We get asked again and again for a hand-worked sheet metal shear that stands on the floor, from roofers, ventilation fitters and schools with no three-phase supply. One person should cut a standard 1000 mm wide sheet right across: 1.0 mm mild steel or 1.5 mm soft aluminium. Now and then they also need 1.5 mm steel, but only pieces up to 300 mm wide. Nobody should have to put more than 700 N on the handle. The edge has to be good enough to fold without filing. They also cut batches of strip, 100 to 550 mm wide, and want each one within half a millimetre without measuring it.

The table should be between 650 and 850 mm high and take a 25 kg sheet. Hands feeding the sheet must not get under the knife, so no opening over 6 mm on that side. If someone lets go of the handle, nothing may drop. Customers can drill their floor for M12 anchors. The whole thing must stay under 500 kg for their pallet stackers, and come apart to go through a 1 m door.

We'd build 200 a year, and it should leave here at a factory cost of about €3,000. We're a steel fabrication and machining shop with two fitters and a 250 kg hoist. Castings are bought in, and I won't pay for large patterns, so keep special tooling to about €2,000 for the whole machine.

# The design

**1. What the cut asks of one person**

Shearing force at a slanting edge is about 0.5 × thickness² × shear strength / tan(cutting angle). With 320 MPa for mild steel and 10°, 1.0 mm sheet needs about 0.9 kN. The angle therefore matters as much as the lever. Soft aluminium of 1.5 mm, at about 125 MPa, needs less than 1.0 mm steel. The cases that size the machine are:

- 1.0 mm steel at the far end of a 1000 mm cut
- 1.5 mm steel over 300 mm
- 700 N on the grip against a stop

**2. One swinging blade, not a guided beam**

A treadle shear with a beam guided at both ends could meet the force. At 4° it needs 160 / tan 4° = 2.3 kN, or 460 N at a 5:1 treadle. But it needs two accurate slideways over a metre apart, a linkage and return springs. At the cost aim, one pivot wins.

The pivot lies 65 mm above the table. A straight edge on a line through it would meet the lower blade at only 2.9° at 1305 mm, the end of the cut. That means 3.2 kN at the blade and 1.9 kN at the hand. The upper edge is therefore an arc of 4800 mm radius. It cuts at 15° near the pivot, 9.6° at the least and 10.8° at the end.

**3. Leverage for thin and thick sheet**

- At the end of a 1.0 mm cut the blade force is 160 / tan 10.8° = 840 N, or 1.1 kN m about the pivot.
- The grip is 2223 mm out with the handle drawn, so the hand gives 493 N, or about 505 N with the ring's friction added and the arm's own weight taken off.
- The handle is a plain 27.85 mm bar that slides 350 mm in the arm. 700 N at 877 mm from the socket bends it with 290 MPa, so it is quenched and tempered 42CrMo4.
- For 1.5 mm steel the squaring stop moves to a second row of holes, 660 mm nearer the pivot. The cut then ends at 645 mm: 2.08 kN × 645 / 2223 = 604 N, about 635 N with friction.

The table is 760 mm high. With the handle drawn out, the grip falls from about 1.67 to 0.99 m, where a person can lean on it.

**4. Keeping the blades together**

Nothing guides the arm's nose, so the pivot must hold the plane. A bronze ring of 128 mm runs on the ground flank of the bracket. A disc spring pulls the arm onto it with 10.4 kN, through a 40 mm shaft and a taper roller bearing; a bush beside the arm supports the shaft.

I take the side force as a fifth of the blade force: 168 N × 1.305 m = 220 N m. The ring stays fully seated up to about 10.4 kN × 24 mm = 250 N m. The arm is 49 mm thick at the nose, 56 mm in the middle and 69 mm at the hub.

The lower blade rests on 14 push screws and is held by seven pull screws, so its gap can be set to 0.06 mm. The upper blade's 12° bevel draws it toward the lower one.

**5. An arm that stays where it is left**

Two 55 mm steel slabs behind the pivot balance the arm and can be shifted in a slot. Ring friction is 10.4 kN × 55 mm × 0.08 to 0.12 = 46 to 69 N m. The estimated unbalance is 16 to 31 N m downward when shut and 41 to 56 N m upward when open. A rubber buffer ends the upward swing.

The down stop is 200 mm from the pivot, so 700 N on the grip loads it with 7.8 kN. A 50 × 15 mm bar ties its plate to the buffer's plate.

**6. Holding the sheet and keeping fingers out**

A pressure bar 1225 mm long, with a rubber strip under it, leaves 5 mm above the table. An eccentric of 6.5 mm throw lowers it and comes to rest 4° past dead centre. It gives 8.3 mm, more than the gap; a polyurethane cushion and the beam take up the rest, whatever the sheet's thickness. I estimate 1.2 to 1.6 kN on the sheet.

The blade tip swings out to 50 mm beyond the squaring stop's face, and the arm's nose to 62 mm. A bar that ended at the face would leave the knife open there, so it runs on for 72 mm. Its return springs push up with 162 N and still hold its 115 N level. The squaring stop is 4 mm thick, because the bar would strike one of 6 mm when swung aside. It clears this one by 1 mm, of which the hinge's play takes about 0.7 mm.

Over the bar a hand could still get under the open knife, which stands up to 420 mm above the table. A folded screen of 3 mm steel therefore stands between the clamp lever and the arm, bolted on with the bar's guides. It runs from the bar's near end to where the open edge has sunk below the table. Its far end is still open to a finger that reaches down behind the bar. It stands 5 mm from the bar. Its top lies 30 to 80 mm above the open edge and is folded over to within 4 mm of the blade and 5 mm of the arm. It hides the cutting line from the table side, so cuts go by the gauge or by stops in the table's slots.

The beam swings aside on a hinge for blade changes. The clamp's 1.6 kN at 847 mm from the hinge makes 1.36 kN m, shared by hinge and latch.

**7. Repeating a strip width**

Two separately clamped stops would be cheaper. But 0.5 mm of difference over their 554 mm spacing becomes 0.9 mm across a sheet. One shaft with two 24-tooth pinions of module 2 moves both racks together, 150.8 mm a turn, with a mechanical counter. Travel is 60 to 640 mm from the edge, and a brass-tipped screw locks one rack.

**8. A frame without a large pattern**

A cast-iron top 20 mm thick would weigh about 160 kg against 51 kg for the 6 mm steel one. That takes the machine past 500 kg and needs a large pattern. The frame is instead a weldment round a 120 × 80 × 4 mm tube, with a solid blade seat on its flank. Arm, bracket, counterweight, hold-down and gauge are bolted or pinned on, for the door and the hoist.

**Making**

- Frame: sawn tube and bar, laser-cut plate and a folded apron. It is welded and stress-relieved, then the table, blade step and pivot pad are machined.
- Arm and bracket: flame-cut S355, milled and bored. Weights: flame-cut S235.
- Screen: laser-cut from 3 mm sheet and folded.
- Blades: tool steel O1, milled, hardened and ground.
- Shafts, screws, pins and racks: turned. Rack and pinion teeth: cut after turning.
- Rack housings: sand-cast iron. At 400 a year, one small pattern serves both places.
- Bought: bearing, bushes, disc spring, buffer, handwheel, counter, knobs, grips, nipples and fasteners.

**Assembly**

1. Weld, relieve, machine and paint the frame; bolt in the upright legs.
2. Fit housings, racks, pinions, shaft, lock, counter, handwheel, posts and fence.
3. Fit push screws, lower blade and squaring stop.
4. Fit the pivot bracket with its bearings, then buffer and down stop.
5. Fit the shaft; hoist on the arm with blade and ring; add disc spring, washer and nuts. Run in the parking screw before the hoist lets go.
6. Fit stop cover and handle, then hoist on the counterweight.
7. Fit the hinge ears and hang the hold-down with its screen.
8. Set the lower blade to the upper.

**Check against the brief**

- 1000 mm width: met, 1010 mm.
- 1.0 mm steel and 1.5 mm aluminium under 700 N: met by calculation, about 505 N at worst, handle drawn out.
- 1.5 mm steel, 300 mm wide: not shown, about 635 N. The side moment is then about 270 N m, so one edge of the ring begins to unload. Sheet 0.1 mm over size would take about 720 N. The second row of holes must move 50 mm nearer the pivot, which still leaves 300 mm and brings 1.5 mm down to about 575 N and 240 N m.
- Edge fit to fold: to be tested. I estimate that the side force opens the gap by about 0.3 mm at the very end if the bevel gives no help. That would burr 1.0 mm sheet, and setting the lower blade forward wins back only the 0.06 mm gap before the unloaded edges catch. If trial cuts burr, a guide beside the squaring stop must hold the arm's nose in, with the fence shortened to clear it.
- Strips of 100 to 550 mm: met, 60 to 640 mm. Repeating within 0.5 mm: to be tested for narrow strips, missed for wide ones in thin steel. At 550 mm, 1.0 mm sheet sags about 50 mm, which makes the strip over 2 mm too wide. A support behind the blade must carry it level.
- Table height: met, 760 mm. 25 kg sheet: strength to be tested; missed at 2000 mm long. With 100 mm past the edge its middle lies 75 mm in front of the table, so it tips off unless held. A front support must be added.
- Opening of 6 mm: met along the feeding side, at about 5 mm under the bar, between bar and screen, and between screen and arm. Missed at the screen's far end: behind the bar a finger finds an opening of about 24 × 24 mm there, and 40 mm further in the open edge stands 10 mm above the table. The screen must run on level, about 130 mm, to within 5 mm of the pivot bracket. The screen's near end stands free for 520 mm beyond its screws; whether it keeps clear of the arm when someone leans on it is to be tested.
- Guard on the offcut side: missed. From there, and round the table's end, a hand can still reach the knife. The guard must clear the arm, the handle and the fence, which comes to 60 mm from the edge, and still let strips out. What carries it, and which way the strips leave, has to be worked out.
- Nothing drops: to be tested. On the friction assumed the arm stays where it is left, but the open arm may creep up the last 2° onto its buffer. If it does, the slabs must be shifted toward the pivot.
- Under 500 kg: met, about 402 kg, to which the offcut guard, the longer screen and the two sheet supports will add.
- 250 kg hoist: met for every part, the bare frame being heaviest at about 130 kg. The finished machine must go by stacker.
- 1 m door: met, the bare frame is 900 mm wide.
- M12 anchors: met, one 14 mm hole in each foot. They are needed: unanchored, with the gauge right out, it tips at about 10°.
- €3,000 and €2,000 of tooling: not costed. The welded frame, single pivot and single small pattern serve them.

The model that follows has neither the longer screen, nor the offcut guard, nor the two sheet supports, nor the moved holes, nor a guide for the arm's nose. The screen, the guard, the supports, the holes and the costing hold up its release; trial cuts on the first machine decide whether the arm's nose needs its guide.

design.py (build123d, millimetres) builds the pieces and their assembly, and ends with product, the parts list, where each made piece names the folder of its shop programs. Part 1 of 3:

FILE: design.py
"""Hand-lever table guillotine shear, 1010 x 1.6. x runs across the table to the blades, y along the cut to the pivot."""

import math

from build123d import *


# ---- Materials
S235, S355, DC01, C45, CRMO = "mild steel S235", "structural steel S355", "steel DC01", "steel C45", "alloy steel 42CrMo4"  # the last as quenched and tempered bar
O1, SPRING_STEEL, IRON, BRASS, BRONZE = "tool steel O1", "spring steel", "cast iron", "brass C360", "phosphor bronze"
NBR, PU = "rubber NBR", "rubber PU"
SHORE_A = {NBR: 70, PU: 80}

# ---- Threads, fasteners and fits
PITCH = {5: 0.8, 6: 1, 8: 1.25, 10: 1.5, 12: 1.75, 16: 2, 20: 2.5}  # ISO 261 coarse
CLEARANCE = {6: 6.6, 8: 9, 10: 11, 12: 13.5, 16: 17.5}  # ISO 273 medium
HEAD = {8: 13, 10: 16, 12: 18, 16: 24}  # ISO 4762
COUNTERBORE = {8: 15, 12: 20}  # DIN 974
WASHER = {6: (6.4, 12, 1.6), 10: (10.5, 20, 2), 16: (17, 30, 3)}  # ISO 7089
RELIEF = {8: (6, 2.5), 10: (7.7, 3), 12: (9.4, 3.5), 16: (13, 4), 30: (27.7, 4)}  # DIN 76 thread reliefs: diameter, width
CENTRE_DEPTH = 5  # of a centre hole of 60 degrees
LEAD_IN = 0.5
LIFTING_THREAD = (10, 20)  # for a DIN 580 eye bolt: diameter, depth
RUN, PRESS = 0.04, 0.06  # play of a running fit, and interference of a press fit

# ---- Table and bed
TABLE_H, TABLE_L = 760, 1420
CUT_X = 825  # the lower blade's edge
TOP_T = 6  # faced level with the blade seat after welding
UNDER_TOP = TABLE_H - TOP_T
SLOT_L, SLOT_W, SLOT_Y, SLOT_PITCH, SLOTS = 285, 14, 170, 220, 5  # for M12 bolts
SLOT_XS = (512, 250)  # the slots' middles, in turn
APRON_H, APRON_T, APRON_R = 200, 3, 3
BED_W, BED_H, BED_WALL = 120, 80, 4  # EN 10219 hollow section
BED_X = 660
BED_Z = UNDER_TOP - BED_H
SEAT_X = BED_X + BED_W
SEAT_W, SEAT_H, SEAT_Y, SEAT_L = 43, 45, -25, 1485
END_T, END_H = 20, 210
END_FOOT = (125, -END_H)  # the end plates' corners, from the bed's inner side at the table's height
END_HEAD = ((0, -END_H), (0, 0), (BED_W, 0), (BED_W, -SEAT_H), (BED_W + SEAT_W, -SEAT_H), (BED_W + SEAT_W, -95))
COVER_X, COVER_T, COVER_Z, COVER_END, COVER_FLANGE, COVER_SCREW_ZS = 899, 2, 563, 1465, 77, (587, 637)  # it shuts in the arm's finger and both stops
LUG_BOTTOM = COVER_Z + 3 * COVER_T - TABLE_H  # the stops' plates close the cover's ends down to its floor
BUFFER_EAR = ((178, -110), (COVER_X - BED_X, -110), (COVER_X - BED_X, LUG_BOTTOM), (155, LUG_BOTTOM))
STOP_EAR = ((BED_W + SEAT_W, -SEAT_H), *BUFFER_EAR[1:])  # the down stop's ear runs up to the blade seat
LUG_BELLY = ((40, -105), (40, BED_Z - TABLE_H))
VENT_D = 6.8  # lets the air out of the bed while it is welded
RIB_H, RIB_T, RIB_YS = 50, 5, (280, 720, 1160)
SQUARE_X, SQUARE_L, SQUARE_T = 85, 650, 4  # thin enough for the pressure bar to swing over it
SQUARE_W = 90  # the cut begins at its face
SQUARE_HOLES = (40, 290, 540)
SQUARE_YS = (0, 660)  # for thick steel the stop is moved to its second place, where the leverage is greater

# ---- Legs
LEG, LEG_WALL, LEAN = 80, 3, 6
LEG_X = APRON_T + LEG / 2
LEG_YS = (LEG_X, TABLE_L - LEG_X)
LEAN_X = 815  # the middle of a leaning leg at its foot
FOOT_T, SHORT_FOOT, LONG_FOOT = 8, 122, 196
LEDGE = 11  # outside a leaning leg, under its fillet weld
ANCHOR, ANCHOR_EDGE = 14, 20  # for M12 anchors
JACK_OUT, JACK_ASIDE, JACK_L = 58, 25, 20  # only the upright legs have levelling screws: the heavy side stands flat on its feet
GUSSET_L, GUSSET_H, GUSSET_NOSE = 68, 78, 4
CAP_L, CAP_W, CAP_T = 90, 96, 10
LEAN_H = BED_Z - CAP_T - FOOT_T
LEAN_RUN = math.tan(math.radians(LEAN))
LEG_SCREW_ZS = (588, 724)
NUT_STRIP_W, NUT_STRIP_T, NUT_STRIP_L = 30, 10, 190

# ---- Blades
BLADE_T, BLADE_GAP = 15, 0.06
BLADE_TAP_L = 19
LOWER_L, LOWER_H, LOWER_RELIEF = 1250, 35, 2
LOWER_HOLES = [40 + 180 * k for k in range(7)]  # the pull screws, tightened to 12 N m only, so that the blade stays straight; a key reaches the last one under the open arm
LOWER_HOLE_Z, LOWER_SINK = 18, 1.2  # below the edge, and the heads behind it
SET_ROOM = 1.5  # behind the lower blade, which its push and pull screws move either way to set the gap
PUSH_L, PUSH_PAIR = 12, ((-25, 5), (25, -7))  # a push screw in the seat on each side of a pull screw, one high and one low
PUSH_KEY_HOLE = 6.5  # the blade lies on their socket ends, and the key reaches them through it
PUSH_HOLES = [(y + aside, up - LOWER_HOLE_Z) for y in LOWER_HOLES for aside, up in PUSH_PAIR]
STEP_BACK, STEP_R = CUT_X - BLADE_T - SET_ROOM - SEAT_X, 10  # the seat's step, and the corner in which both blades' steps end
STEP_L = LOWER_L + STEP_R + 2
EDGE_R, EDGE_CENTRE = 4800, (1020, 4555)  # the upper edge's arc, from the pivot, with the arm open
TIP_SLOPE = 29
TIP_OVERLAP = 2.5  # of the two edges at the down stop
UPPER_L, UPPER_H = 1200, 55
UPPER_RAKE = 12  # by this bevel the cut itself draws the upper blade toward the lower
UPPER_BEVEL = BLADE_T * math.tan(math.radians(UPPER_RAKE))
UPPER_HOLES = [55 + 200 * k for k in range(6)] + [UPPER_L - 35]  # along the edge from the tip
UPPER_HOLE_Z, UPPER_SINK = 35, 0.8

# ---- Pivot
PIVOT_Y, PIVOT_Z = 1395, 825
PIVOT_D, BEARING_D, BEARING_T, CUP_L, BEARING_EDGE = 40, 68, 19, 14.5, 1  # a taper roller bearing ISO 355 32008 takes the shaft's pull
ROLLERS, ROLLER_D, ROLLER_L, ROLLER_LEAN, CUP_ANGLE = 22, 6.6, 12.9, 12.36, 13.86
APEX, ROLLER_AT, RACE, CAGE = -114.3, 126.2, (2.5, 15.4), ((26.6, 1.1), (30, 16.7))  # where the bearing's cones meet, and the rollers from there
CUP_SEAT_D, CUP_SINK, CUP_SHOULDER_D = BEARING_D - 0.04, 18.5, 60  # P7
PIVOT_BUSH_D, PIVOT_BUSH_L = 44, 30  # ISO 3547; it carries the arm
BRACKET_X, BRACKET_T, BRACKET_CREST, BRACKET_BACK, BRACKET_TOP = 770, 52, -55, 75, 78
BRACKET_FRONT, BRACKET_TOE = -140, 25
BRACKET_BOLT_X, BRACKET_BOLTS, BRACKET_DOWELS, DOWEL_D = 801, (-104, -62, -20), (-127, 13), 10
THRUST_BORE, THRUST_D, THRUST_T = 92, 128, 4  # the arm runs on the bracket's ground flank by this ring, which holds it in its plane and brakes it
THRUST_NOTCHES, THRUST_NOTCH = 20, (24, 5)  # they bring grease to the face, and lie less than a stroke apart
THRUST_PINS, THRUST_PIN_HOLE, THRUST_PIN_OUT = (-56, 56), 6.2, 3  # two spring pins in the arm carry it round
SHIELD_D = 78  # the shaft's head covers the roller bearing, and grease seals the slit under it
BRACKET_MID = BRACKET_X + BRACKET_T / 2
ARM_X = CUT_X + BLADE_GAP
THRUST_X = BRACKET_X + BRACKET_T
ARM_SET_BACK = THRUST_X + THRUST_T - ARM_X  # of its painted side behind the upper blade's face
SHAFT_X = BRACKET_X + CUP_SINK - BEARING_T  # under the pivot shaft's head
DISC_BORE, DISC_D, DISC_T, DISC_H = 41, 80, 3, 3.6  # a disc spring DIN 2093 B 80, 5.3 high when free, presses the arm on its ring with 10.4 kN
PIVOT_WASHER_D, PIVOT_WASHER_T, PIVOT_NUT, PIVOT_NUT_PITCH, PIVOT_NUT_H = 70, 6, 30, 1.5, 15  # tightened on the shaft's shoulder to 200 N m
PIVOT_KEY, PIVOT_KEY_SHAFT, PIVOT_KEY_HUB = (12, 8, 36), 5, 3.3  # DIN 6885 A
PIVOT_KEY_X, SHAFT_HEAD_T, NIPPLE_SEAT, NIPPLE_ROOM = 860, 8, 5, 18
GREASE_WAY, GREASE_RISE = 4, 27  # through the shaft into the thrust ring, and on through the bracket to the rollers
PARK_AT = (-97, -17)  # the parking screw pins the arm to the bracket, open or shut
PARK_DOG_D, PARK_DOG_L, PARK_THREAD_L, PARK_TURNS, PARK_CLEAR, PARK_HOLE = 16.5, 13, 70, 4, 2, 17.5
PARK_ROOM = 22  # its thread is drilled away in the outer part of the hub
PARK_X, PARK_SINK = THRUST_X + PARK_CLEAR, PARK_TURNS * PITCH[20] - PARK_CLEAR  # its tip when backed out, and the floor on which it tightens
KNOB_D, KNOB_H, KNOB_HUB, KNOB_BUSH_L, KNOB_STUD = 50, 34, 18, 18, 16  # DIN 6336

# ---- Arm, handle and counterweight; places are (y, z) from the pivot, with the arm open
ARM_T, ARM_H, NOSE_H, BROW_R = 50, 120, 115, 30  # the heights count from the edge
WAIST_T, HUB_T = 57, 70  # against the cut's side force the arm grows on its outer side: as far as the fence allows, and more behind the fence's end
ARM_FLANK = ((ARM_T, -860), (WAIST_T, -800), (WAIST_T, -285), (HUB_T, -245))  # the thickness at each y
HUB_R, HUB_END, NECK_R = 65, -52, 20
ARM_MID, STOPS_X = ARM_X + ARM_T / 2, CUT_X + HUB_T / 2
ARM_LIFT, ARM_NOSE = 10, 15  # the arm's underside above the edge, and its end beyond the blade
REBATE = (-ARM_NOSE - 2 * STEP_R, UPPER_L + STEP_R + 2)  # the stations of the edge between which the blade's step is cut
ARM_EYE = 810  # the station over the arm's centre of mass
JOURNAL_D, HUB_SEAT_D, JOURNAL_L = PIVOT_D + 0.01, PIVOT_D - RUN, ARM_X + HUB_T + DISC_H - SHAFT_X  # k6 in the roller bearing, f7 in the bush and the arm
SHAFT_THREAD_L, SHAFT_ROOT_R = PIVOT_WASHER_T + 2 * PIVOT_NUT_H + 4, 0.8
SHAFT_L = JOURNAL_L + SHAFT_THREAD_L
BUFFER_D, BUFFER_H, BUFFER_STUD, BUFFER_Z = 50, 30, 28, -200
STOP_D, STOP_PAD_T, STOP_DISC_T, STOP_OUT, STOP_THREAD_L, TOMMY_D = 50, 10, 12, 8, 45, 6  # the down stop, by which the edges' overlap is set
FINGER_OPEN, FINGER_SHUT = -115, TABLE_L - STOP_OUT - STOP_DISC_T - STOP_PAD_T - PIVOT_Y  # where the arm's finger meets buffer and down stop
FINGER_TIP, FINGER_BACK = -225, (-245, -125)  # the heights at which its two faces end when they do
LUG_Y = PIVOT_Y + FINGER_OPEN - BUFFER_H - END_T
TIE_T, TIE_H, TIE_Z = 15, 50, 580  # a flat bar ties the down stop's plate to the stop lug; the bracket's screws go in over it
COVER_EDGE = ((LUG_Y - PIVOT_Y, -75), (-115, -93), (-25, -93), (60, -15))  # it lies on the arm's side in every place, dips under the parking screw, and rises until the hub closes the top
COVER_L, COVER_H, COVER_NOTCH, COVER_R = COVER_END - LUG_Y, PIVOT_Z + COVER_EDGE[-1][1] - COVER_Z, 2 * COVER_T + 1, 5
HANDLE_SLOPE, HANDLE_RISE, HANDLE_X = 29, 58, 31.5
HANDLE_D, HANDLE_L, GRIP_L = 28, 465, 125
GRIP_BORE, GRIP_CORE_L, GRIP_ROOT_R = 18, 118, 1.5  # the bar runs on through the grip
REACH, SOCKET_L, HANDLE_PLAY = 350, 100, 0.15  # the plain bar slides in its socket, and is drawn out for heavy cuts
TAIL_L = SOCKET_L + REACH
THUMB_IN, THUMB_L, THUMB_SLOT = TAIL_L - 14, 20, (REACH + 8, 8.5)  # the thumb screw in the bar's tail clamps it, and stops at the ends of its slot
BAR_T, BAR_FOOT, BAR_FOOT_H = 25, (1040, 1275), 80  # the foot stands between these stations of the edge
BAR_INSTEP = 150
BAR_KNEE = ((-50, 196), (-5, 128))  # its upper and lower corner
BAR_BOLTS, BAR_BOLT_SEAT = (35, 110), 58
WEIGHT_AT, WEIGHT_TILT, WEIGHT_T = (570, 305), 14, 55
WEIGHT_OUTLINE = ((0, 0), (0, 163), (240, 244), (360, 178), (360, 0))  # back and down from the upper front corner
WEIGHT_BOLTS, WEIGHT_BOLT_DOWN, WEIGHT_SHIFT = (125, 230), 88, 25
WEIGHT_EYE = 185  # over each slab's centre of mass
EYE_AT, EYE_PAD = (70, -5), 44
BAR_TAIL = ((40, 34), (EYE_AT[0] - EYE_PAD / 2, EYE_AT[1]), (EYE_AT[0] + EYE_PAD / 2, EYE_AT[1]), (110, 50), (290, 50), (290, 125), (4, 125))  # between the slabs

# ---- Hold-down
BEAM_X, BEAM_T, BEAM_Z, BEAM_H, BEAM_END = 740, 20, 775, 125, 457
BEAM_BACK = BEAM_X + BEAM_T
BEAM_NECK, BEAM_NECK_RUN = 4, 10  # it narrows to pass between the ears
BEAM_FALL, BEAM_FALL_RUN = 15, 450  # its top slopes down toward the hinge
HANGING_HOLE, HANGING_IN, HANGING_UP = 8, 25, 21  # the beam hangs by it for painting
HINGE_X, HINGE_Y, HINGE_D = BEAM_X + BEAM_T / 2, 1515, 20
EAR_T, EAR_R = 25, 22
EAR_FOOT, HINGE_FLAT, HINGE_FLAT_L = 40, 8.5, 10  # the ears' set screws bear in two flats of the pin
EAR_ZS = (TABLE_H, PIVOT_Z + BRACKET_TOP - EAR_T)
EAR_Y = PIVOT_Y + BRACKET_BACK
EAR_BOLT_XS = (784, 810)  # M12 of class 10.9, tightened to 110 N m, with a dowel between them
EAR_DOWEL_X, EAR_DOWEL_D, EAR_DOWEL_L = sum(EAR_BOLT_XS) / 2, 6, 20
HINGE_BUSH_D, HINGE_BUSH_L, HINGE_FLANGE_D, HINGE_FLANGE_T, HINGE_PLAY = 23, 16.5, 30, 1.5, 0.3  # ISO 3547
KNUCKLE_D, KNUCKLE_FLAT, KNUCKLE_Z = 40, 17, EAR_ZS[0] + EAR_T + HINGE_FLANGE_T
KNUCKLE_H = EAR_ZS[1] - KNUCKLE_Z - HINGE_FLANGE_T - HINGE_PLAY
SWING = 90
HEEL_Z, HEEL_T, HEEL_ROOT, HEEL_FACE, HEEL_TIP = 820, 20, (10, 95), (45, 62), 12  # meets the bracket's back when the beam is swung aside
BEAM_STOP_Y = -85  # from the pivot; this screw is set so that the latch draws the beam tight against it
LATCH_Y, LATCH_STEM_D, LATCH_STEM_L = 1418, 16, 24
LATCH_HOLE, LATCH_DOG_L, LATCH_THREAD_L, LATCH_TURNS = 10, 12, 19, 6.5
LATCH_DOG_D, LATCH_TIP_D, LATCH_CONE_L = LATCH_HOLE - RUN, 6, 3.5  # its cone draws the tongue home, and its shank fits the reamed hole
LATCH_Z = PIVOT_Z + BRACKET_TOP - LATCH_THREAD_L - LATCH_DOG_L  # its tip, with the stem tight on the bracket
TONGUE_Z, TONGUE_W, TONGUE_T = 876, 26, 12  # the latch screw pins it in a pocket of the bracket
POCKET_Y, POCKET_L, POCKET_H, POCKET_DEPTH = LATCH_Y - 4, 50, 16, 42
CAM_Y, CAM_Z = 668, 884
CAM_R, CAM_THROW, CAM_WAY = 26, 6.5, 164  # the eccentric shuts 4 degrees past its dead centre
STUD_D, STUD_JOURNAL, STUD_COLLAR, STUD_SPIGOT, STUD_SINK = 20, 19, 36, 16, 10
LEVER_L, LEVER_SLOPE, LEVER_END_R, LEVER_GRIP_L, CLAMP = 360, 44, 11, 85, 110
LEVER_PLAY, LEVER_STOP_D, LEVER_STOP_L, LEVER_STOP_SINK, SIDE_GRIP_STUD = 0.2, 16, 50, 17, 13
OPEN_STOP, SHUT_STOP = 30, 50  # how far along its flanks the lever meets its stops
PRESSER_X, PRESSER_T, PRESSER_H, PRESSER_L = 778, 15, 80, 1225
PRESSER_ASIDE = -37.5  # its middle from the cam: it runs on past the blade tip and the arm's nose
PRESSER_GAP, RUBBER_T = 5, 4
PRESSER_Z = TABLE_H + PRESSER_GAP + RUBBER_T
PRESSER_TOP = PRESSER_Z + PRESSER_H
WEAR_L, WEAR_T, NOTCH_L, NOTCH_DEPTH = 70, 14.5, 71, 18.7
CUSHION_L, CUSHION_T = 64, 15  # under the wear pad, about 700 N/mm in its soft grade; it takes up the sheet's thickness and limits the clamp's force
GUIDES, GUIDE_SINK = (-106, 106), 3  # from the cam
BLOCK_W, BLOCK_H, BLOCK_BRIDGE, KEEP_T, SLIDE_PLAY = 70, 109, 8, 5, 0.2  # the keep plates also set the slit between bar and screen
BLOCK_WAY = PRESSER_X - SLIDE_PLAY / 2 - BEAM_BACK  # the face that the bar slides on
BLOCK_D = BLOCK_WAY + PRESSER_T + SLIDE_PLAY
BLOCK_BOLTS, BLOCK_BOLT_Z = (-23, 23), 868
SCREEN_Y = CAM_Y + PRESSER_ASIDE - PRESSER_L / 2  # it begins with the pressure bar
SCREEN_L, SCREEN_H, SCREEN_END_H = 1100, 500, 12  # its top slopes down beside the open arm, above the edge
SCREEN_T, SCREEN_REACH = 3, 23  # the fold reaches to 4 from the upper blade
SLIDER_Z, SLIDER_SLOT = 803, 38
SHOULDER_D, SHOULDER_L = 10, 40  # ISO 7379, f9
SHOULDER_HOLE, GUIDE_HOLE = 10.2, 10.5
SPRING_X, SPRING_Z, SPRING_ROOM = PRESSER_X + PRESSER_T / 2 - BEAM_BACK, PRESSER_TOP + BLOCK_BRIDGE, 22
SPRING_L = SHOULDER_L - GUIDE_SINK - BLOCK_BRIDGE - WASHER[10][2]
SPRING_D, SPRING_WIRE, SPRING_COILS, SPRING_FREE = 16, 2, 5.5, 34.5
CLIP_GROOVE, CLIP_SLOT, CLIP_T = 19, 1.3, 1.2  # DIN 471 20 x 1.2

# ---- Back gauge
GAUGE_MIN, GAUGE_SET, GAUGE_MAX = 60, 245, 640  # from the edge to the fence, which stops short of the arm's path
FENCE_X, FENCE_Z, FENCE_END = CUT_X + GAUGE_SET, 775, -85
FENCE_W, FENCE_LIP, FENCE_BACK, FENCE_T = 90, 45, 60, 3
FENCE_L = 1190
FENCE_Y = FENCE_END + FENCE_L / 2
RACK_YS = (236, 790)
WHEEL_X, WHEEL_Z, WHEEL_WAY = 700, 588, 37.5
MODULE, TEETH, PRESSURE_ANGLE, BACKLASH = 2, 24, 20, 0.15
PITCH_R = MODULE * TEETH / 2
PINION_W, PINION_HUB_D, PINION_HUB_L = 20, 34, 16
PIN_D, PIN_L, PIN_AT = 6, 30, (PINION_W + PINION_HUB_L) / 2
RACK_D, RACK_L, RACK_PITCH_LINE = 30, 875, 12
RACK_RISE = PITCH_R + RACK_PITCH_LINE
RACK_Z = WHEEL_Z + RACK_RISE
POST_T, POST_W, POST_SOCKET, POST_FOOT = 20, 40, 3, 19  # the posts carry the fence's face on down to the racks, for a sheet that sags
POST_TOP = FENCE_Z - FENCE_T - RACK_Z
POST_LEDGE = (FENCE_T + 2, FENCE_Z - FENCE_LIP - RACK_Z - 1)  # behind and under the fence's lip
POST_KNEE = (30, 95)
POST_HEAD_L, POST_HEAD_T = 83, 16
RACK_X = FENCE_X + POST_SOCKET
FENCE_SCREWS = (47, 75)  # from the fence's face
FENCE_HOLE = 8  # leaves room round the M6 screws to set the fence parallel to the blade
HOUSING_L, HOUSING_W, FLANGE_W, FLANGE_T, PAD_L, PAD_T = 180, 62, 104, 12, 130, 15
HOUSING_TOP = BED_Z - PAD_T
FLANGE_Z, BELLY_Z, LOBE_R, LOBE_W, CHEEK = HOUSING_TOP - WHEEL_Z, 13, 23, 52, -PINION_W / 2 - 0.3  # from the pinion's middle
PINION_ROOM_D, PINION_ROOM_W, HUB_ROOM_D, OILER_X, OILER_OUT = 56, 22, 42, -37, 33
DRAFT, CAST_R, CAST_STOCK, SPOT_FACE = 1.5, 3, 3, 1.5
HOUSING_BOLTS = [(x, y) for x in (-53, 53) for y in (-41, 41)]
STOP_HEAD, STOP_FLAT, STOP_SEAT = 13, 13, 14  # the racks' stop screws meet the housings
RACK_STOPS = (WHEEL_X - (HOUSING_L + STOP_HEAD) / 2 - (GAUGE_MAX - GAUGE_SET), WHEEL_X + (HOUSING_L + STOP_HEAD) / 2 + GAUGE_SET - GAUGE_MIN)
RACK_PITCH, SPARE_TEETH = math.pi * MODULE, 3
RACK_GAPS = [WHEEL_X - RACK_X + k * RACK_PITCH for k in range(-math.ceil((GAUGE_MAX - GAUGE_SET) / RACK_PITCH) - SPARE_TEETH, math.ceil((GAUGE_SET - GAUGE_MIN) / RACK_PITCH) + SPARE_TEETH + 1)]
RACK_TOOTHED = (RACK_GAPS[0] - RACK_PITCH / 2, RACK_GAPS[-1] + RACK_PITCH / 2)
GAUGE_SHAFT_D, GAUGE_SHAFT_Y = 20, -111
GAUGE_SHAFT_L = RACK_YS[1] + HOUSING_W / 2 + 3 - GAUGE_SHAFT_Y
BUSH_D, BUSH_L = 26, 20  # ISO 2795
WHEEL_D, WHEEL_Y, WHEEL_HUB_L, WHEEL_DEPTH, CRANK_R, WHEEL_GRIP_L = 160, -72, 40, 59, 69, 75
WHEEL_WASHER = (6.4, 30, 2)
WHEEL_KEY, WHEEL_KEY_SHAFT, WHEEL_KEY_HUB = (6, 6, 28), 3.5, 2.8  # DIN 6885 A
COUNTER_W, COUNTER_H, COUNTER_T, COUNTER_PIN, SLEEVE_NECK, SLEEVE_D, SLEEVE_L = 48, 68, 38, 30, 25, 30, 48
COUNTER_PIN_HOLE = 6.1
LOCK_X, LOCK_Y, LOCK_WAY = 742, -23, 48
LOCK_GUIDE_D, LOCK_PASS_D = 12.5, 18  # the lock rod's holes in the end plate and the leg
LOCK_TIP_D, LOCK_TIP_L, LOCK_TIP_OUT, LOCK_THREAD_L, LOCK_STUD_L = 6, 12, 4, 26, 12
LOCK_L = RACK_YS[0] - RACK_D / 2 - LOCK_TIP_OUT - LOCK_Y

X, Y, Z = Vector(1, 0, 0), Vector(0, 1, 0), Vector(0, 0, 1)
UP = (Align.CENTER, Align.CENTER, Align.MIN)
DOWN = (Align.CENTER, Align.CENTER, Align.MAX)
CORNER = (Align.MIN, Align.MIN, Align.MIN)
ON_FACE = (Align.MIN, Align.CENTER, Align.MIN)


# ---- Places
def way(angle):
    """The direction in the plane of the cut that lies so far from +y toward +z."""
    return Vector(0, math.cos(math.radians(angle)), math.sin(math.radians(angle)))


def plan_way(angle):
    """The level direction that lies so far from +x toward +y."""
    return Vector(math.cos(math.radians(angle)), math.sin(math.radians(angle)), 0)


def end_way(angle):
    """The direction on the table's end that lies so far from +x toward +z."""
    return Vector(math.cos(math.radians(angle)), 0, math.sin(math.radians(angle)))


def yz(*points):
    return [(p.Y, p.Z) for p in points]


def toward(at, z_way, x_way=None):
    return Plane(origin=at, x_dir=x_way, z_dir=z_way).location


def edge_slope(station):
    return TIP_SLOPE - math.degrees(station / EDGE_R)


def edge_point(station, rise=0):
    """From the pivot: the place so far along the upper edge from its tip, and so far above it."""
    return Vector(0, *EDGE_CENTRE) - way(90 - edge_slope(station)) * (EDGE_R - rise)


def weight_point(back, down):
    return Vector(0, *WEIGHT_AT) + way(-WEIGHT_TILT) * back + way(-WEIGHT_TILT - 90) * down


def lever_flank(side):
    """The angle of the outward normal of the clamp lever's upper (1) or lower (-1) flank."""
    span = LEVER_END - CAM_CENTRE
    return math.degrees(math.atan2(span.Z, span.Y) + side * math.acos((CAM_R - LEVER_END_R) / span.length))


def lever_stop(side, along, turned):
    """From the cam stud: the stop that this flank meets when the lever has turned so far."""
    flank = lever_flank(side) + turned
    return way(CAM_WAY + turned) * CAM_THROW + way(flank) * (CAM_R + LEVER_STOP_D / 2) + way(flank - 90 * side) * along


TIP = edge_point(0)
STROKE = round(math.degrees(math.atan2(TIP.Z, -TIP.Y) + math.asin((PIVOT_Z - TABLE_H + TIP_OVERLAP) / TIP.length)), 2)
HANDLE_WAY = way(180 - HANDLE_SLOPE)
ARM_END = [edge_point(-ARM_NOSE, ARM_LIFT) + way(90 - HANDLE_SLOPE) * rise for rise in (0, NOSE_H - ARM_LIFT)]
ARM_UP = way(90 - edge_slope(ARM_EYE))
HANDLE_AT = ARM_END[0] + way(90 - HANDLE_SLOPE) * HANDLE_RISE + X * HANDLE_X
FOOT_TOE, FOOT_HEEL = (edge_point(station, ARM_H) for station in BAR_FOOT)
FOOT_SLOPE = edge_slope(sum(BAR_FOOT) / 2)
FOOT_WAY, FOOT_UP = way(-FOOT_SLOPE), way(90 - FOOT_SLOPE)
WEIGHT_UP = way(90 - WEIGHT_TILT)
CAM_CENTRE, LEVER_END = way(CAM_WAY) * CAM_THROW, way(LEVER_SLOPE) * LEVER_L
LEVER_STOPS = (lever_stop(-1, OPEN_STOP, 0), lever_stop(1, SHUT_STOP, CLAMP))
PRESSER_TRAVEL = CAM_CENTRE.Z + CAM_THROW
PARKED = [Vector(0, *PARK_AT).rotate(Axis.X, turned) for turned in (0, STROKE)]
THUMB_SLOT_AT = HANDLE_AT - HANDLE_WAY * (THUMB_IN - REACH / 2)
BUFFER_HOLE = (STOPS_X - BED_X, 0, PIVOT_Z + BUFFER_Z - TABLE_H)
COVER_SCREWS = [(y + END_T / 2, z) for y in (LUG_Y, TABLE_L) for z in COVER_SCREW_ZS]
COVER_TOP = [(PIVOT_Y + y - COVER_END, PIVOT_Z + z - COVER_Z) for y, z in COVER_EDGE]
GAUGE_RATE = math.radians(PITCH_R)  # mm a degree of the handwheel


# ---- Features, cut from the part that is being built
def hole(at, along, d, depth):
    with Locations(toward(at, along)):
        Cylinder(d / 2, depth, align=UP, mode=Mode.SUBTRACT)


def blind_hole(at, along, d, depth):
    """A hole that ends in the point of a 118 degree drill."""
    hole(at, along, d, depth)
    with Locations(toward(Vector(at) + along * depth, along)):
        Cone(d / 2, 0, 0.3 * d, align=UP, mode=Mode.SUBTRACT)


def mouth(at, along, d, width=LEAD_IN):
    """The lead-in of a hole."""
    with Locations(toward(at, along)):
        Cone(d / 2 + width, d / 2 - width, 2 * width, align=UP, mode=Mode.SUBTRACT)


def bore(at, along, d, length):
    """A seat right through, with a lead-in at each end."""
    hole(at, along, d, length)
    mouth(at, along, d)
    mouth(Vector(at) + along * length, -along, d)


def tap_drill(m):
    return round(m - PITCH[m], 1)


def tapped(at, along, m, depth):
    """A blind thread, drilled three pitches deeper."""
    blind_hole(at, along, tap_drill(m), depth + 3 * PITCH[m])
    hole(at, along, m, depth)


def countersunk(at, along, m, depth):
    """The seat of an ISO 10642 screw whose head's top lies at the place; its cone runs on for 2 above it."""
    hole(at, along, CLEARANCE[m], depth)
    with Locations(toward(Vector(at) - along * 2, along)):
        Cone(1.12 * m + 2, 0.5 * m, 0.62 * m + 2, align=UP, mode=Mode.SUBTRACT)


def centre_hole(at, along):
    with Locations(toward(at, along)):
        Cone(CENTRE_DEPTH * math.tan(math.radians(30)), 0, CENTRE_DEPTH, align=UP, mode=Mode.SUBTRACT)


def step(d, start, end, lead_in=0):
    """A length of a turned piece along z, chamfered at its end."""
    sense = Z if end > start else -Z
    with Locations(toward((0, 0, start), sense, X)):
        Cylinder(d / 2, abs(end - start) - lead_in, align=UP)
    if lead_in:
        with Locations(toward((0, 0, end), sense, X)):
            Cone(d / 2, d / 2 - lead_in, lead_in, align=DOWN)


def groove(d, start, width):
    """A turned groove or thread relief along z, down to that diameter."""
    with BuildSketch(Plane.XZ, mode=Mode.PRIVATE) as section:
        with Locations((d / 2, start)):
            Rectangle(10, width, align=CORNER[:2])
    revolve(section.sketch, Axis.Z, mode=Mode.SUBTRACT)


def relief(m, shoulder, sense=1):
    """The groove in which a thread along z ends at its shoulder."""
    d, width = RELIEF[m]
    groove(d, min(shoulder, shoulder + sense * width), width)


def root(part, d, z):
    """The edge where a diameter along z meets its shoulder."""
    return part.edges().filter_by(GeomType.CIRCLE).filter_by(lambda edge: abs(edge.radius - d / 2) + abs(edge.arc_center.Z - z) < 0.001)


def keyseat(key, floor, middle):
    """A closed keyway on the +x side of a shaft along z."""
    with BuildSketch(Plane((floor, 0, middle), x_dir=Z, z_dir=X), mode=Mode.PRIVATE) as seat:
        SlotOverall(key[2], key[0])
    extrude(seat.sketch, key[1], mode=Mode.SUBTRACT)


def outline(plane, *corners):
    with BuildSketch(plane, mode=Mode.PRIVATE) as shape:
        with BuildLine():
            Polyline(*corners, close=True)
        make_face()
    return shape.sketch


def hollow_section(plane, w, h, wall):
    with BuildSketch(plane, mode=Mode.PRIVATE) as section:
        RectangleRounded(w, h, 2 * wall)
        RectangleRounded(w - 2 * wall, h - 2 * wall, wall, mode=Mode.SUBTRACT)
    return section.sketch


def ring(bore, outside, length, edge=0):
    with BuildPart() as part:
        Cylinder(outside / 2, length, align=UP)
        hole((0, 0, 0), Z, bore, length)
        if edge:
            chamfer(part.edges().filter_by(GeomType.CIRCLE), edge)
    return part.part


# ---- Frame
def make_bed_tube():
    with BuildPart() as part:
        extrude(hollow_section(Plane.XZ, BED_W, BED_H, BED_WALL), TABLE_L, dir=Y)
        for rack in RACK_YS:
            for x, y in HOUSING_BOLTS[2:]:  # two threads of each gauge pad run on through the wall
                hole((WHEEL_X + x - BED_X - BED_W / 2, rack + y, -BED_H / 2), Z, 8, BED_WALL)
    return part.part


def make_blade_seat():
    """Origin: its near top corner on the table's side."""
    with BuildPart() as part:
        Box(SEAT_W, SEAT_L, SEAT_H, align=(Align.MIN, Align.MIN, Align.MAX))
        with Locations((STEP_BACK, 0, -LOWER_H)):
            Box(BLADE_T, STEP_L, LOWER_H, align=CORNER, mode=Mode.SUBTRACT)
        fillet(part.edges().filter_by(Axis.Z).filter_by_position(Axis.X, STEP_BACK - 1, STEP_BACK + 1).sort_by(Axis.Y)[-1], STEP_R)
        for y in LOWER_HOLES:
            tapped((STEP_BACK, y, -LOWER_HOLE_Z), -X, 10, BLADE_TAP_L)
        for y, z in PUSH_HOLES:
            tapped((STEP_BACK, y, z), -X, 10, PUSH_L + 1)
        for y in BRACKET_BOLTS:
            hole((BRACKET_BOLT_X - SEAT_X, PIVOT_Y + y - SEAT_Y, 0), -Z, CLEARANCE[12], SEAT_H)
        for y in BRACKET_DOWELS:
            hole((BRACKET_BOLT_X - SEAT_X, PIVOT_Y + y - SEAT_Y, 0), -Z, DOWEL_D, SEAT_H)
    return part.part


def make_near_end_plate():
    """Origin, as for the far plate and the stop lug: the bed's inner side at the table's height."""
    with BuildPart() as part:
        extrude(outline(Plane.XZ, *END_HEAD, END_FOOT), END_T, dir=Y)
        bore((WHEEL_X - BED_X, 0, WHEEL_Z - TABLE_H), Y, BUSH_D, END_T)
        hole((WHEEL_X - BED_X, 0, WHEEL_Z + COUNTER_PIN - TABLE_H), Y, COUNTER_PIN_HOLE, END_T)
        hole((LOCK_X - BED_X, 0, RACK_Z - TABLE_H), Y, LOCK_GUIDE_D, END_T)
    return part.part


def cover_threads():
    for z in COVER_SCREW_ZS:
        tapped((COVER_X - BED_X, END_T / 2, z - TABLE_H), -X, 6, 10)


def make_far_end_plate():
    with BuildPart() as part:
        extrude(outline(Plane.XZ, *END_HEAD[:4], *STOP_EAR, END_FOOT), END_T, dir=Y)
        hole(BUFFER_HOLE, Y, 16, END_T)
        hole((BED_W / 2, 0, -TOP_T - BED_H / 2), Y, VENT_D, END_T)
        cover_threads()
    return part.part


def make_stop_lug():
    with BuildPart() as part:
        extrude(outline(Plane.XZ, (BED_W, BED_Z - TABLE_H), *END_HEAD[3:], *BUFFER_EAR, *LUG_BELLY), END_T, dir=Y)
        hole(BUFFER_HOLE, Y, 10, END_T)
        cover_threads()
    return part.part


def make_stop_tie():
    """Origin: its lower outer corner on the far end plate."""
    with BuildPart() as part:
        Box(TIE_T, TABLE_L - LUG_Y - END_T, TIE_H, align=(Align.MAX, Align.MAX, Align.MIN))
    return part.part


def make_stop_cover():
    """Origin: the outside corner where its side, bottom and back meet. A square notch relieves the two folds."""
    t, notch = COVER_T, COVER_NOTCH
    with BuildPart() as part:
        extrude(outline(Plane.YZ, (-notch, notch), (-COVER_L, notch), *COVER_TOP, (-notch, COVER_H)), t, dir=-X)
        fillet(part.edges().filter_by(Axis.X).group_by(Axis.Y)[0].sort_by(Axis.Z)[-1], COVER_R)
        for plane, run in ((Plane.XZ.offset(notch), COVER_L - notch), (Plane(Z * notch, x_dir=X, z_dir=-Z), notch - COVER_H)):
            with BuildSketch(plane) as flange:
                Polygon((0, 0), (0, notch), (-t, notch), (-t, t), (-COVER_FLANGE, t), (-COVER_FLANGE, 0), align=None)
                fillet(flange.vertices().sort_by_distance((-t, t))[0], t)
                fillet(flange.vertices().sort_by_distance((0, 0))[0], 2 * t)
            extrude(amount=run)
        for y, z in COVER_SCREWS:
            hole((0, y - COVER_END, z - COVER_Z), -X, CLEARANCE[6], t)
    return part.part


def make_gauge_pad():
    with BuildPart() as part:
        Box(PAD_L, FLANGE_W, PAD_T, align=UP)
        for x, y in HOUSING_BOLTS:
            hole((x, y, 0), Z, 8, PAD_T)
    return part.part


def make_apron():
    """Origin: the table's near top corner."""
    with BuildPart() as part:
        with BuildSketch() as plan:
            Rectangle(BED_X, TABLE_L, align=CORNER[:2])
            with Locations((APRON_T, APRON_T)):
                Rectangle(BED_X, TABLE_L - 2 * APRON_T, align=CORNER[:2], mode=Mode.SUBTRACT)
            fillet(plan.vertices().group_by(Axis.X)[1], APRON_R)
            fillet(plan.vertices().group_by(Axis.X)[0], APRON_R + APRON_T)
        extrude(amount=-APRON_H)
        for z in LEG_SCREW_ZS:
            hole((LEG_X, 0, z - TABLE_H), Y, CLEARANCE[10], TABLE_L)
    return part.part


def make_rib():
    with BuildPart() as part:
        Box(BED_X - APRON_T, RIB_T, RIB_H, align=ON_FACE)
    return part.part


def make_table_top():
    """Origin: under the table's near corner."""
    with BuildPart() as part:
        with BuildSketch() as plan:
            with Locations((APRON_T, APRON_T)):
                Rectangle(SEAT_X - APRON_T, TABLE_L - 2 * APRON_T, align=CORNER[:2])
            fillet(plan.vertices().group_by(Axis.X)[0], APRON_R + 1)
            with Locations((BED_X, 0)):
                Rectangle(BED_W, TABLE_L, align=CORNER[:2])
            with Locations([(SLOT_XS[k % 2], SLOT_Y + k * SLOT_PITCH) for k in range(SLOTS)]):
                SlotOverall(SLOT_L, SLOT_W, mode=Mode.SUBTRACT)
        extrude(amount=TOP_T)
        for y in SQUARE_YS:
            for x in SQUARE_HOLES:
                hole((SQUARE_X + x, y + SQUARE_W / 2, 0), Z, 6, TOP_T)
    return part.part


def make_squaring_stop():
    with BuildPart() as part:
        Box(SQUARE_L, SQUARE_W, SQUARE_T, align=CORNER)
        for x in SQUARE_HOLES:
            countersunk((x, SQUARE_W / 2, SQUARE_T), -Z, 6, SQUARE_T)
    return part.part


def make_upright_leg():
    with BuildPart() as part:
        extrude(hollow_section(Plane.XY, LEG, LEG, LEG_WALL), UNDER_TOP - FOOT_T)
        for z in LEG_SCREW_ZS:
            hole((0, 0, z - FOOT_T), -Y, CLEARANCE[10], LEG)
    return part.part


def make_nut_strip():
    """Origin: the middle of its top edge on the leg's wall."""
    with BuildPart() as part:
        Box(NUT_STRIP_W, NUT_STRIP_T, NUT_STRIP_L, align=(Align.CENTER, Align.MIN, Align.MAX))
        for z in LEG_SCREW_ZS:
            hole((0, 0, z - UNDER_TOP), Y, 10, NUT_STRIP_T)
    return part.part


def make_leaning_leg():
    """Along z, mitred at both ends; the lock rod passes through it."""
    length, plumb = LEAN_H / math.cos(math.radians(LEAN)), end_way(90 - LEAN)
    with BuildPart() as part:
        extrude(hollow_section(Plane.XY.offset(-10), LEG, LEG, LEG_WALL), length + 20)
        split(bisect_by=Plane((0, 0, 0), z_dir=plumb), keep=Keep.TOP)
        split(bisect_by=Plane((0, 0, length), z_dir=plumb), keep=Keep.BOTTOM)
        hole(end_way(-LEAN) * (LOCK_X - LEAN_X) + plumb * (RACK_Z - FOOT_T) - Y * LEG, Y, LOCK_PASS_D, 2 * LEG)
    return part.part


def foot(length, ledge=0):
    """Origin: under the leg's middle; the toe points to +x."""
    with BuildPart() as part:
        with Locations((-LEG / 2 - ledge, 0, 0)):
            Box(length, LEG, FOOT_T, align=ON_FACE)
        fillet(part.edges().filter_by(Axis.Z), 2)
        hole((length - LEG / 2 - ledge - ANCHOR_EDGE, 0, 0), Z, ANCHOR, FOOT_T)
    return part.part


def make_short_foot():
    with BuildPart() as part:
        add(foot(SHORT_FOOT))
        hole((JACK_OUT, JACK_ASIDE, 0), Z, 8, FOOT_T)
    return part.part


def make_long_foot():
    return foot(LONG_FOOT, LEDGE)


def make_gusset():
    """Origin: the corner between leg and foot."""
    with BuildPart() as part:
        extrude(outline(Plane.XZ, (0, 0), (-GUSSET_H * LEAN_RUN, GUSSET_H), (-GUSSET_H * LEAN_RUN - GUSSET_NOSE, GUSSET_H), (-GUSSET_L, GUSSET_NOSE), (-GUSSET_L, 0)), FOOT_T / 2, both=True)
    return part.part


def make_leg_cap():
    with BuildPart() as part:
        Box(CAP_L, CAP_W, CAP_T, align=UP)
    return part.part


# ---- Cutting group
def make_lower_blade():
    """Origin: the near end of its edge. The face falls back from the edge."""
    relief = LOWER_H * math.tan(math.radians(LOWER_RELIEF))
    with BuildPart() as part:
        extrude(outline(Plane.XZ, (0, 0), (-BLADE_T, 0), (-BLADE_T, -LOWER_H), (-relief, -LOWER_H)), LOWER_L, dir=Y)
        for y in LOWER_HOLES:
            countersunk((-LOWER_SINK, y, -LOWER_HOLE_Z), -X, 10, BLADE_T)
        for y, z in PUSH_HOLES:
            hole((0, y, z), -X, PUSH_KEY_HOLE, BLADE_T)
    return part.part


def make_upper_blade():
    """Origin, as for the arm: the pivot's axis in the plane of the edge. The underside is bevelled up from the edge."""
    tip = Plane(TIP, x_dir=X, z_dir=way(180 - TIP_SLOPE))
    with BuildPart() as part:
        revolve(outline(tip, (0, 0), (BLADE_T, UPPER_BEVEL), (BLADE_T, UPPER_H), (0, UPPER_H)), Axis((0, *EDGE_CENTRE), X), math.degrees(UPPER_L / EDGE_R))
        for station in UPPER_HOLES:
            countersunk(edge_point(station, UPPER_HOLE_Z) + X * UPPER_SINK, X, 10, BLADE_T)
    return part.part


def arm_outline():
    """The arm's side: its curved body, the flat for the weight bar, the hub and the stop finger."""
    nose, brow = ARM_END
    throat = Vector(0, FINGER_OPEN, EDGE_CENTRE[1] - math.sqrt((EDGE_R - ARM_LIFT) ** 2 - (EDGE_CENTRE[0] - FINGER_OPEN) ** 2))
    finger = [Vector(0, FINGER_OPEN, FINGER_TIP), *(way(-STROKE) * FINGER_SHUT + way(90 - STROKE) * z for z in FINGER_BACK)]
    flat = FOOT_TOE.dot(FOOT_UP)
    nape, hub_end = FOOT_UP * flat - FOOT_WAY * math.sqrt(HUB_R ** 2 - flat ** 2), way(HUB_END) * HUB_R
    with BuildSketch(Plane.YZ.offset(ARM_SET_BACK), mode=Mode.PRIVATE) as side:
        with BuildLine():
            RadiusArc(*yz(throat, nose), EDGE_R - ARM_LIFT)
            Line(*yz(nose, brow))
            RadiusArc(*yz(FOOT_TOE, brow), EDGE_R - ARM_H)
            Line(*yz(FOOT_TOE, nape))
            ThreePointArc(*yz(nape, Z * HUB_R, hub_end))
            Polyline(*yz(throat, *finger, hub_end))
        make_face()
        fillet(side.vertices().sort_by_distance(*yz(brow))[0], BROW_R)
        for corner in yz(throat, finger[-1], nape):
            fillet(side.vertices().sort_by_distance(corner)[0], NECK_R)
    return side.sketch


def make_blade_arm():
    (nose, brow), (run_in, run_out) = ARM_END, REBATE
    with BuildPart() as part:
        extrude(arm_outline(), HUB_T - ARM_SET_BACK, dir=X)
        extrude(outline(Plane.XY, (HUB_T, nose.Y), (ARM_T, nose.Y), *ARM_FLANK), brow.Z, both=True, mode=Mode.SUBTRACT)
        with BuildSketch(Plane.YZ) as rebate:
            with BuildLine():
                RadiusArc(*yz(edge_point(run_out, UPPER_H), edge_point(run_in, UPPER_H)), EDGE_R - UPPER_H)
                Polyline(*yz(edge_point(run_in, UPPER_H), edge_point(run_in, -60), edge_point(run_out, -60), edge_point(run_out, UPPER_H)))
            make_face()
            fillet(rebate.vertices().sort_by(Axis.X)[-1], STEP_R)
        extrude(amount=BLADE_T, dir=X, mode=Mode.SUBTRACT)
        tapped(edge_point(ARM_EYE, ARM_H) + X * WAIST_T / 2, -ARM_UP, *LIFTING_THREAD)
        for station in UPPER_HOLES:
            tapped(edge_point(station, UPPER_HOLE_Z) + X * BLADE_T, X, 10, BLADE_TAP_L)
        bore(X * ARM_SET_BACK, X, PIVOT_D, HUB_T - ARM_SET_BACK)
        for y in THRUST_PINS:
            blind_hole((ARM_SET_BACK, y, 0), X, PIN_D, PIN_L - THRUST_PIN_OUT)
        hole(PARKED[0], X, 20, ARM_T)
        hole(PARKED[0] + X * ARM_T, X, PARK_ROOM, HUB_T - ARM_T)
        Box(HUB_T, PIVOT_KEY[0], PIVOT_D / 2 + PIVOT_KEY_HUB, align=ON_FACE, mode=Mode.SUBTRACT)
        hole(HANDLE_AT, -HANDLE_WAY, HANDLE_D, TAIL_L + 2)
        mouth(HANDLE_AT, -HANDLE_WAY, HANDLE_D, 1)
        with BuildSketch(Plane.YZ.offset(ARM_T)):
            with Locations(*yz(THUMB_SLOT_AT)):
                SlotOverall(*THUMB_SLOT, rotation=-HANDLE_SLOPE)
        extrude(amount=ARM_T - HANDLE_X, dir=-X, mode=Mode.SUBTRACT)
        for along in BAR_BOLTS:
            tapped(FOOT_TOE + FOOT_WAY * along + X * ARM_T / 2, -FOOT_UP, 12, 26)
    return part.part

def make_pivot_bracket():
    """Origin: the pivot's axis on the table's side."""
    sole, bolt_x = TABLE_H - PIVOT_Z, BRACKET_BOLT_X - BRACKET_X
    with BuildPart() as part:
        extrude(outline(Plane.YZ, (BRACKET_FRONT, sole), (BRACKET_BACK, sole), (BRACKET_BACK, BRACKET_TOP), (BRACKET_CREST, BRACKET_TOP), (BRACKET_FRONT, sole + BRACKET_TOE)), BRACKET_T, dir=X)
        fillet(part.edges().filter_by(Axis.X).group_by(Axis.Z)[-1].sort_by(Axis.Y)[0], 20)
        bore((0, 0, 0), X, PIVOT_BUSH_D, BRACKET_T)
        hole((0, 0, 0), X, CUP_SHOULDER_D, BRACKET_T - PIVOT_BUSH_L)
        hole((0, 0, 0), X, CUP_SEAT_D, CUP_SINK)
        mouth((0, 0, 0), X, CUP_SEAT_D)
        hole(Z * GREASE_RISE, X, GREASE_WAY, BRACKET_T)
        with BuildSketch(Plane.YZ):
            with Locations((POCKET_Y - PIVOT_Y, TONGUE_Z - PIVOT_Z)):
                SlotOverall(POCKET_L, POCKET_H)
        extrude(amount=POCKET_DEPTH, dir=X, mode=Mode.SUBTRACT)
        hole((BRACKET_T / 2, LATCH_Y - PIVOT_Y, BRACKET_TOP), -Z, 12, LATCH_THREAD_L)
        for at in PARKED:
            hole(at + X * BRACKET_T, -X, PARK_HOLE, PARK_SINK)
        for y in BRACKET_BOLTS:
            tapped((bolt_x, y, sole), Z, 12, 24)
        for y in BRACKET_DOWELS:
            blind_hole((bolt_x, y, sole), Z, DOWEL_D, 23)
        for z in EAR_ZS:
            ear = Vector(-BRACKET_X, BRACKET_BACK, z + EAR_T / 2 - PIVOT_Z)
            for x in EAR_BOLT_XS:
                tapped(ear + X * x, -Y, 12, 23)
            blind_hole(ear + X * EAR_DOWEL_X, -Y, EAR_DOWEL_D, EAR_DOWEL_L / 2 + 2)
        tapped((0, BEAM_STOP_Y, 0), X, 8, 19)
    return part.part


def make_thrust_ring():
    """Origin: the middle of its running face. The pins' holes lie on x."""
    with BuildPart() as part:
        with BuildSketch():
            Circle(THRUST_D / 2)
            Circle(THRUST_BORE / 2, mode=Mode.SUBTRACT)
            with PolarLocations(THRUST_BORE / 2, THRUST_NOTCHES, 180 / THRUST_NOTCHES):
                SlotOverall(*THRUST_NOTCH, mode=Mode.SUBTRACT)
        extrude(amount=THRUST_T)
        for x in THRUST_PINS:
            hole((x, 0, 0), Z, THRUST_PIN_HOLE, THRUST_T)
    return part.part


def make_pivot_washer():
    return ring(PIVOT_NUT + 0.5, PIVOT_WASHER_D, PIVOT_WASHER_T, 0.5)


def make_pivot_shaft(journal=JOURNAL_D, hub_seat=HUB_SEAT_D):
    """Origin: under its head. Keyway and grease outlet face +x."""
    outlet = THRUST_X + THRUST_T / 2 - SHAFT_X  # inside the thrust ring
    with BuildPart() as part:
        step(SHIELD_D, 0, -SHAFT_HEAD_T, 1)
        step(journal, 0, BEARING_T)
        step(hub_seat, BEARING_T, JOURNAL_L, 1)
        step(PIVOT_NUT, JOURNAL_L, SHAFT_L, 1.5)
        fillet(root(part, journal, 0), SHAFT_ROOT_R)
        relief(PIVOT_NUT, JOURNAL_L)
        centre_hole((0, 0, SHAFT_L), -Z)
        keyseat(PIVOT_KEY, PIVOT_D / 2 - PIVOT_KEY_SHAFT, PIVOT_KEY_X - SHAFT_X)
        hole((0, 0, outlet), X, GREASE_WAY, PIVOT_D)
        blind_hole((0, 0, NIPPLE_SEAT), Z, tap_drill(6), outlet - NIPPLE_SEAT + GREASE_WAY)
        hole((0, 0, NIPPLE_SEAT), Z, 6, 9)
        hole((0, 0, NIPPLE_SEAT), -Z, NIPPLE_ROOM, NIPPLE_SEAT + SHAFT_HEAD_T)  # the nipple lies sunk in the head
    return part.part


def make_parking_screw():
    """Origin: the tip of its dog point. The knob is run up to the stud's shoulder with thread locker."""
    collar = PARK_DOG_L + PARK_THREAD_L
    with BuildPart() as part:
        step(PARK_DOG_D, PARK_DOG_L, 0, 1)
        step(20, collar, PARK_DOG_L, (20 - PARK_DOG_D) / 2)
        step(10, collar, collar + KNOB_STUD, 1)
        relief(10, collar)
        centre_hole((0, 0, 0), Z)
    return part.part


def make_stop_screw():
    """Origin: the face that carries the pad. It is turned with a tommy bar."""
    with BuildPart() as part:
        step(STOP_D, STOP_DISC_T, 0, LEAD_IN)
        step(16, STOP_DISC_T, STOP_DISC_T + STOP_THREAD_L, 1.5)
        relief(16, STOP_DISC_T)
        hole((-STOP_D / 2, 0, STOP_DISC_T / 2), X, TOMMY_D, STOP_D)
    return part.part


def make_stop_pad():
    with BuildPart() as part:
        Cylinder(STOP_D / 2 - LEAD_IN, STOP_PAD_T, align=UP)
    return part.part


def make_handle():
    """Origin: where it leaves the arm when pushed in. The thumb screw's thread runs along x."""
    bar, core = HANDLE_D - HANDLE_PLAY, GRIP_BORE - HANDLE_PLAY
    with BuildPart() as part:
        step(bar, 0, -TAIL_L, 1.5)
        step(bar, 0, HANDLE_L, 1)
        step(core, HANDLE_L, HANDLE_L + GRIP_CORE_L, 1)
        fillet(root(part, core, HANDLE_L), GRIP_ROOT_R)
        centre_hole((0, 0, HANDLE_L + GRIP_CORE_L), -Z)
        hole((-HANDLE_D / 2, 0, -THUMB_IN), X, 8, HANDLE_D)
    return part.part


def make_weight_bar():
    """Origin: the pivot's axis, on its face toward the table."""
    instep = FOOT_TOE + FOOT_UP * BAR_FOOT_H
    tail = [weight_point(*corner) for corner in BAR_TAIL]
    with BuildPart() as part:
        with BuildSketch(Plane.YZ) as side:
            with BuildLine():
                Polyline(*yz(FOOT_HEEL, FOOT_TOE, instep, instep + FOOT_WAY * BAR_INSTEP), BAR_KNEE[0], *yz(*tail), BAR_KNEE[1], close=True)
            make_face()
            fillet(side.vertices().sort_by(Axis.Y)[2:], 10)
            with Locations(*yz(weight_point(sum(WEIGHT_BOLTS) / 2, WEIGHT_BOLT_DOWN))):
                SlotCenterToCenter(WEIGHT_BOLTS[1] - WEIGHT_BOLTS[0] + 2 * WEIGHT_SHIFT, 18, rotation=-WEIGHT_TILT, mode=Mode.SUBTRACT)
        extrude(amount=BAR_T, dir=X)
        for along in BAR_BOLTS:
            at = FOOT_TOE + FOOT_WAY * along + X * BAR_T / 2
            hole(at, FOOT_UP, CLEARANCE[12], BAR_FOOT_H)
            hole(at + FOOT_UP * BAR_BOLT_SEAT, FOOT_UP, COUNTERBORE[12], BAR_FOOT_H - BAR_BOLT_SEAT + 1)
        tapped(weight_point(*EYE_AT) + X * BAR_T / 2, -WEIGHT_UP, *LIFTING_THREAD)
    return part.part


def weight_slab():
    """Origin: its upper front corner on the table's side."""
    with BuildPart() as part:
        with BuildSketch(Plane.YZ) as side:
            Polygon(*[(back, -down) for back, down in WEIGHT_OUTLINE], align=None)
            fillet(side.vertices(), 20)
        extrude(amount=WEIGHT_T, dir=X)
        tapped((WEIGHT_T / 2, WEIGHT_EYE, 0), -Z, *LIFTING_THREAD)
    return part.part


def make_inner_weight():
    with BuildPart() as part:
        add(weight_slab())
        for back in WEIGHT_BOLTS:
            tapped((WEIGHT_T, back, -WEIGHT_BOLT_DOWN), -X, 16, 27)
    return part.part


def make_outer_weight():
    with BuildPart() as part:
        add(weight_slab())
        for back in WEIGHT_BOLTS:
            hole((WEIGHT_T, back, -WEIGHT_BOLT_DOWN), -X, CLEARANCE[16], WEIGHT_T)
    return part.part
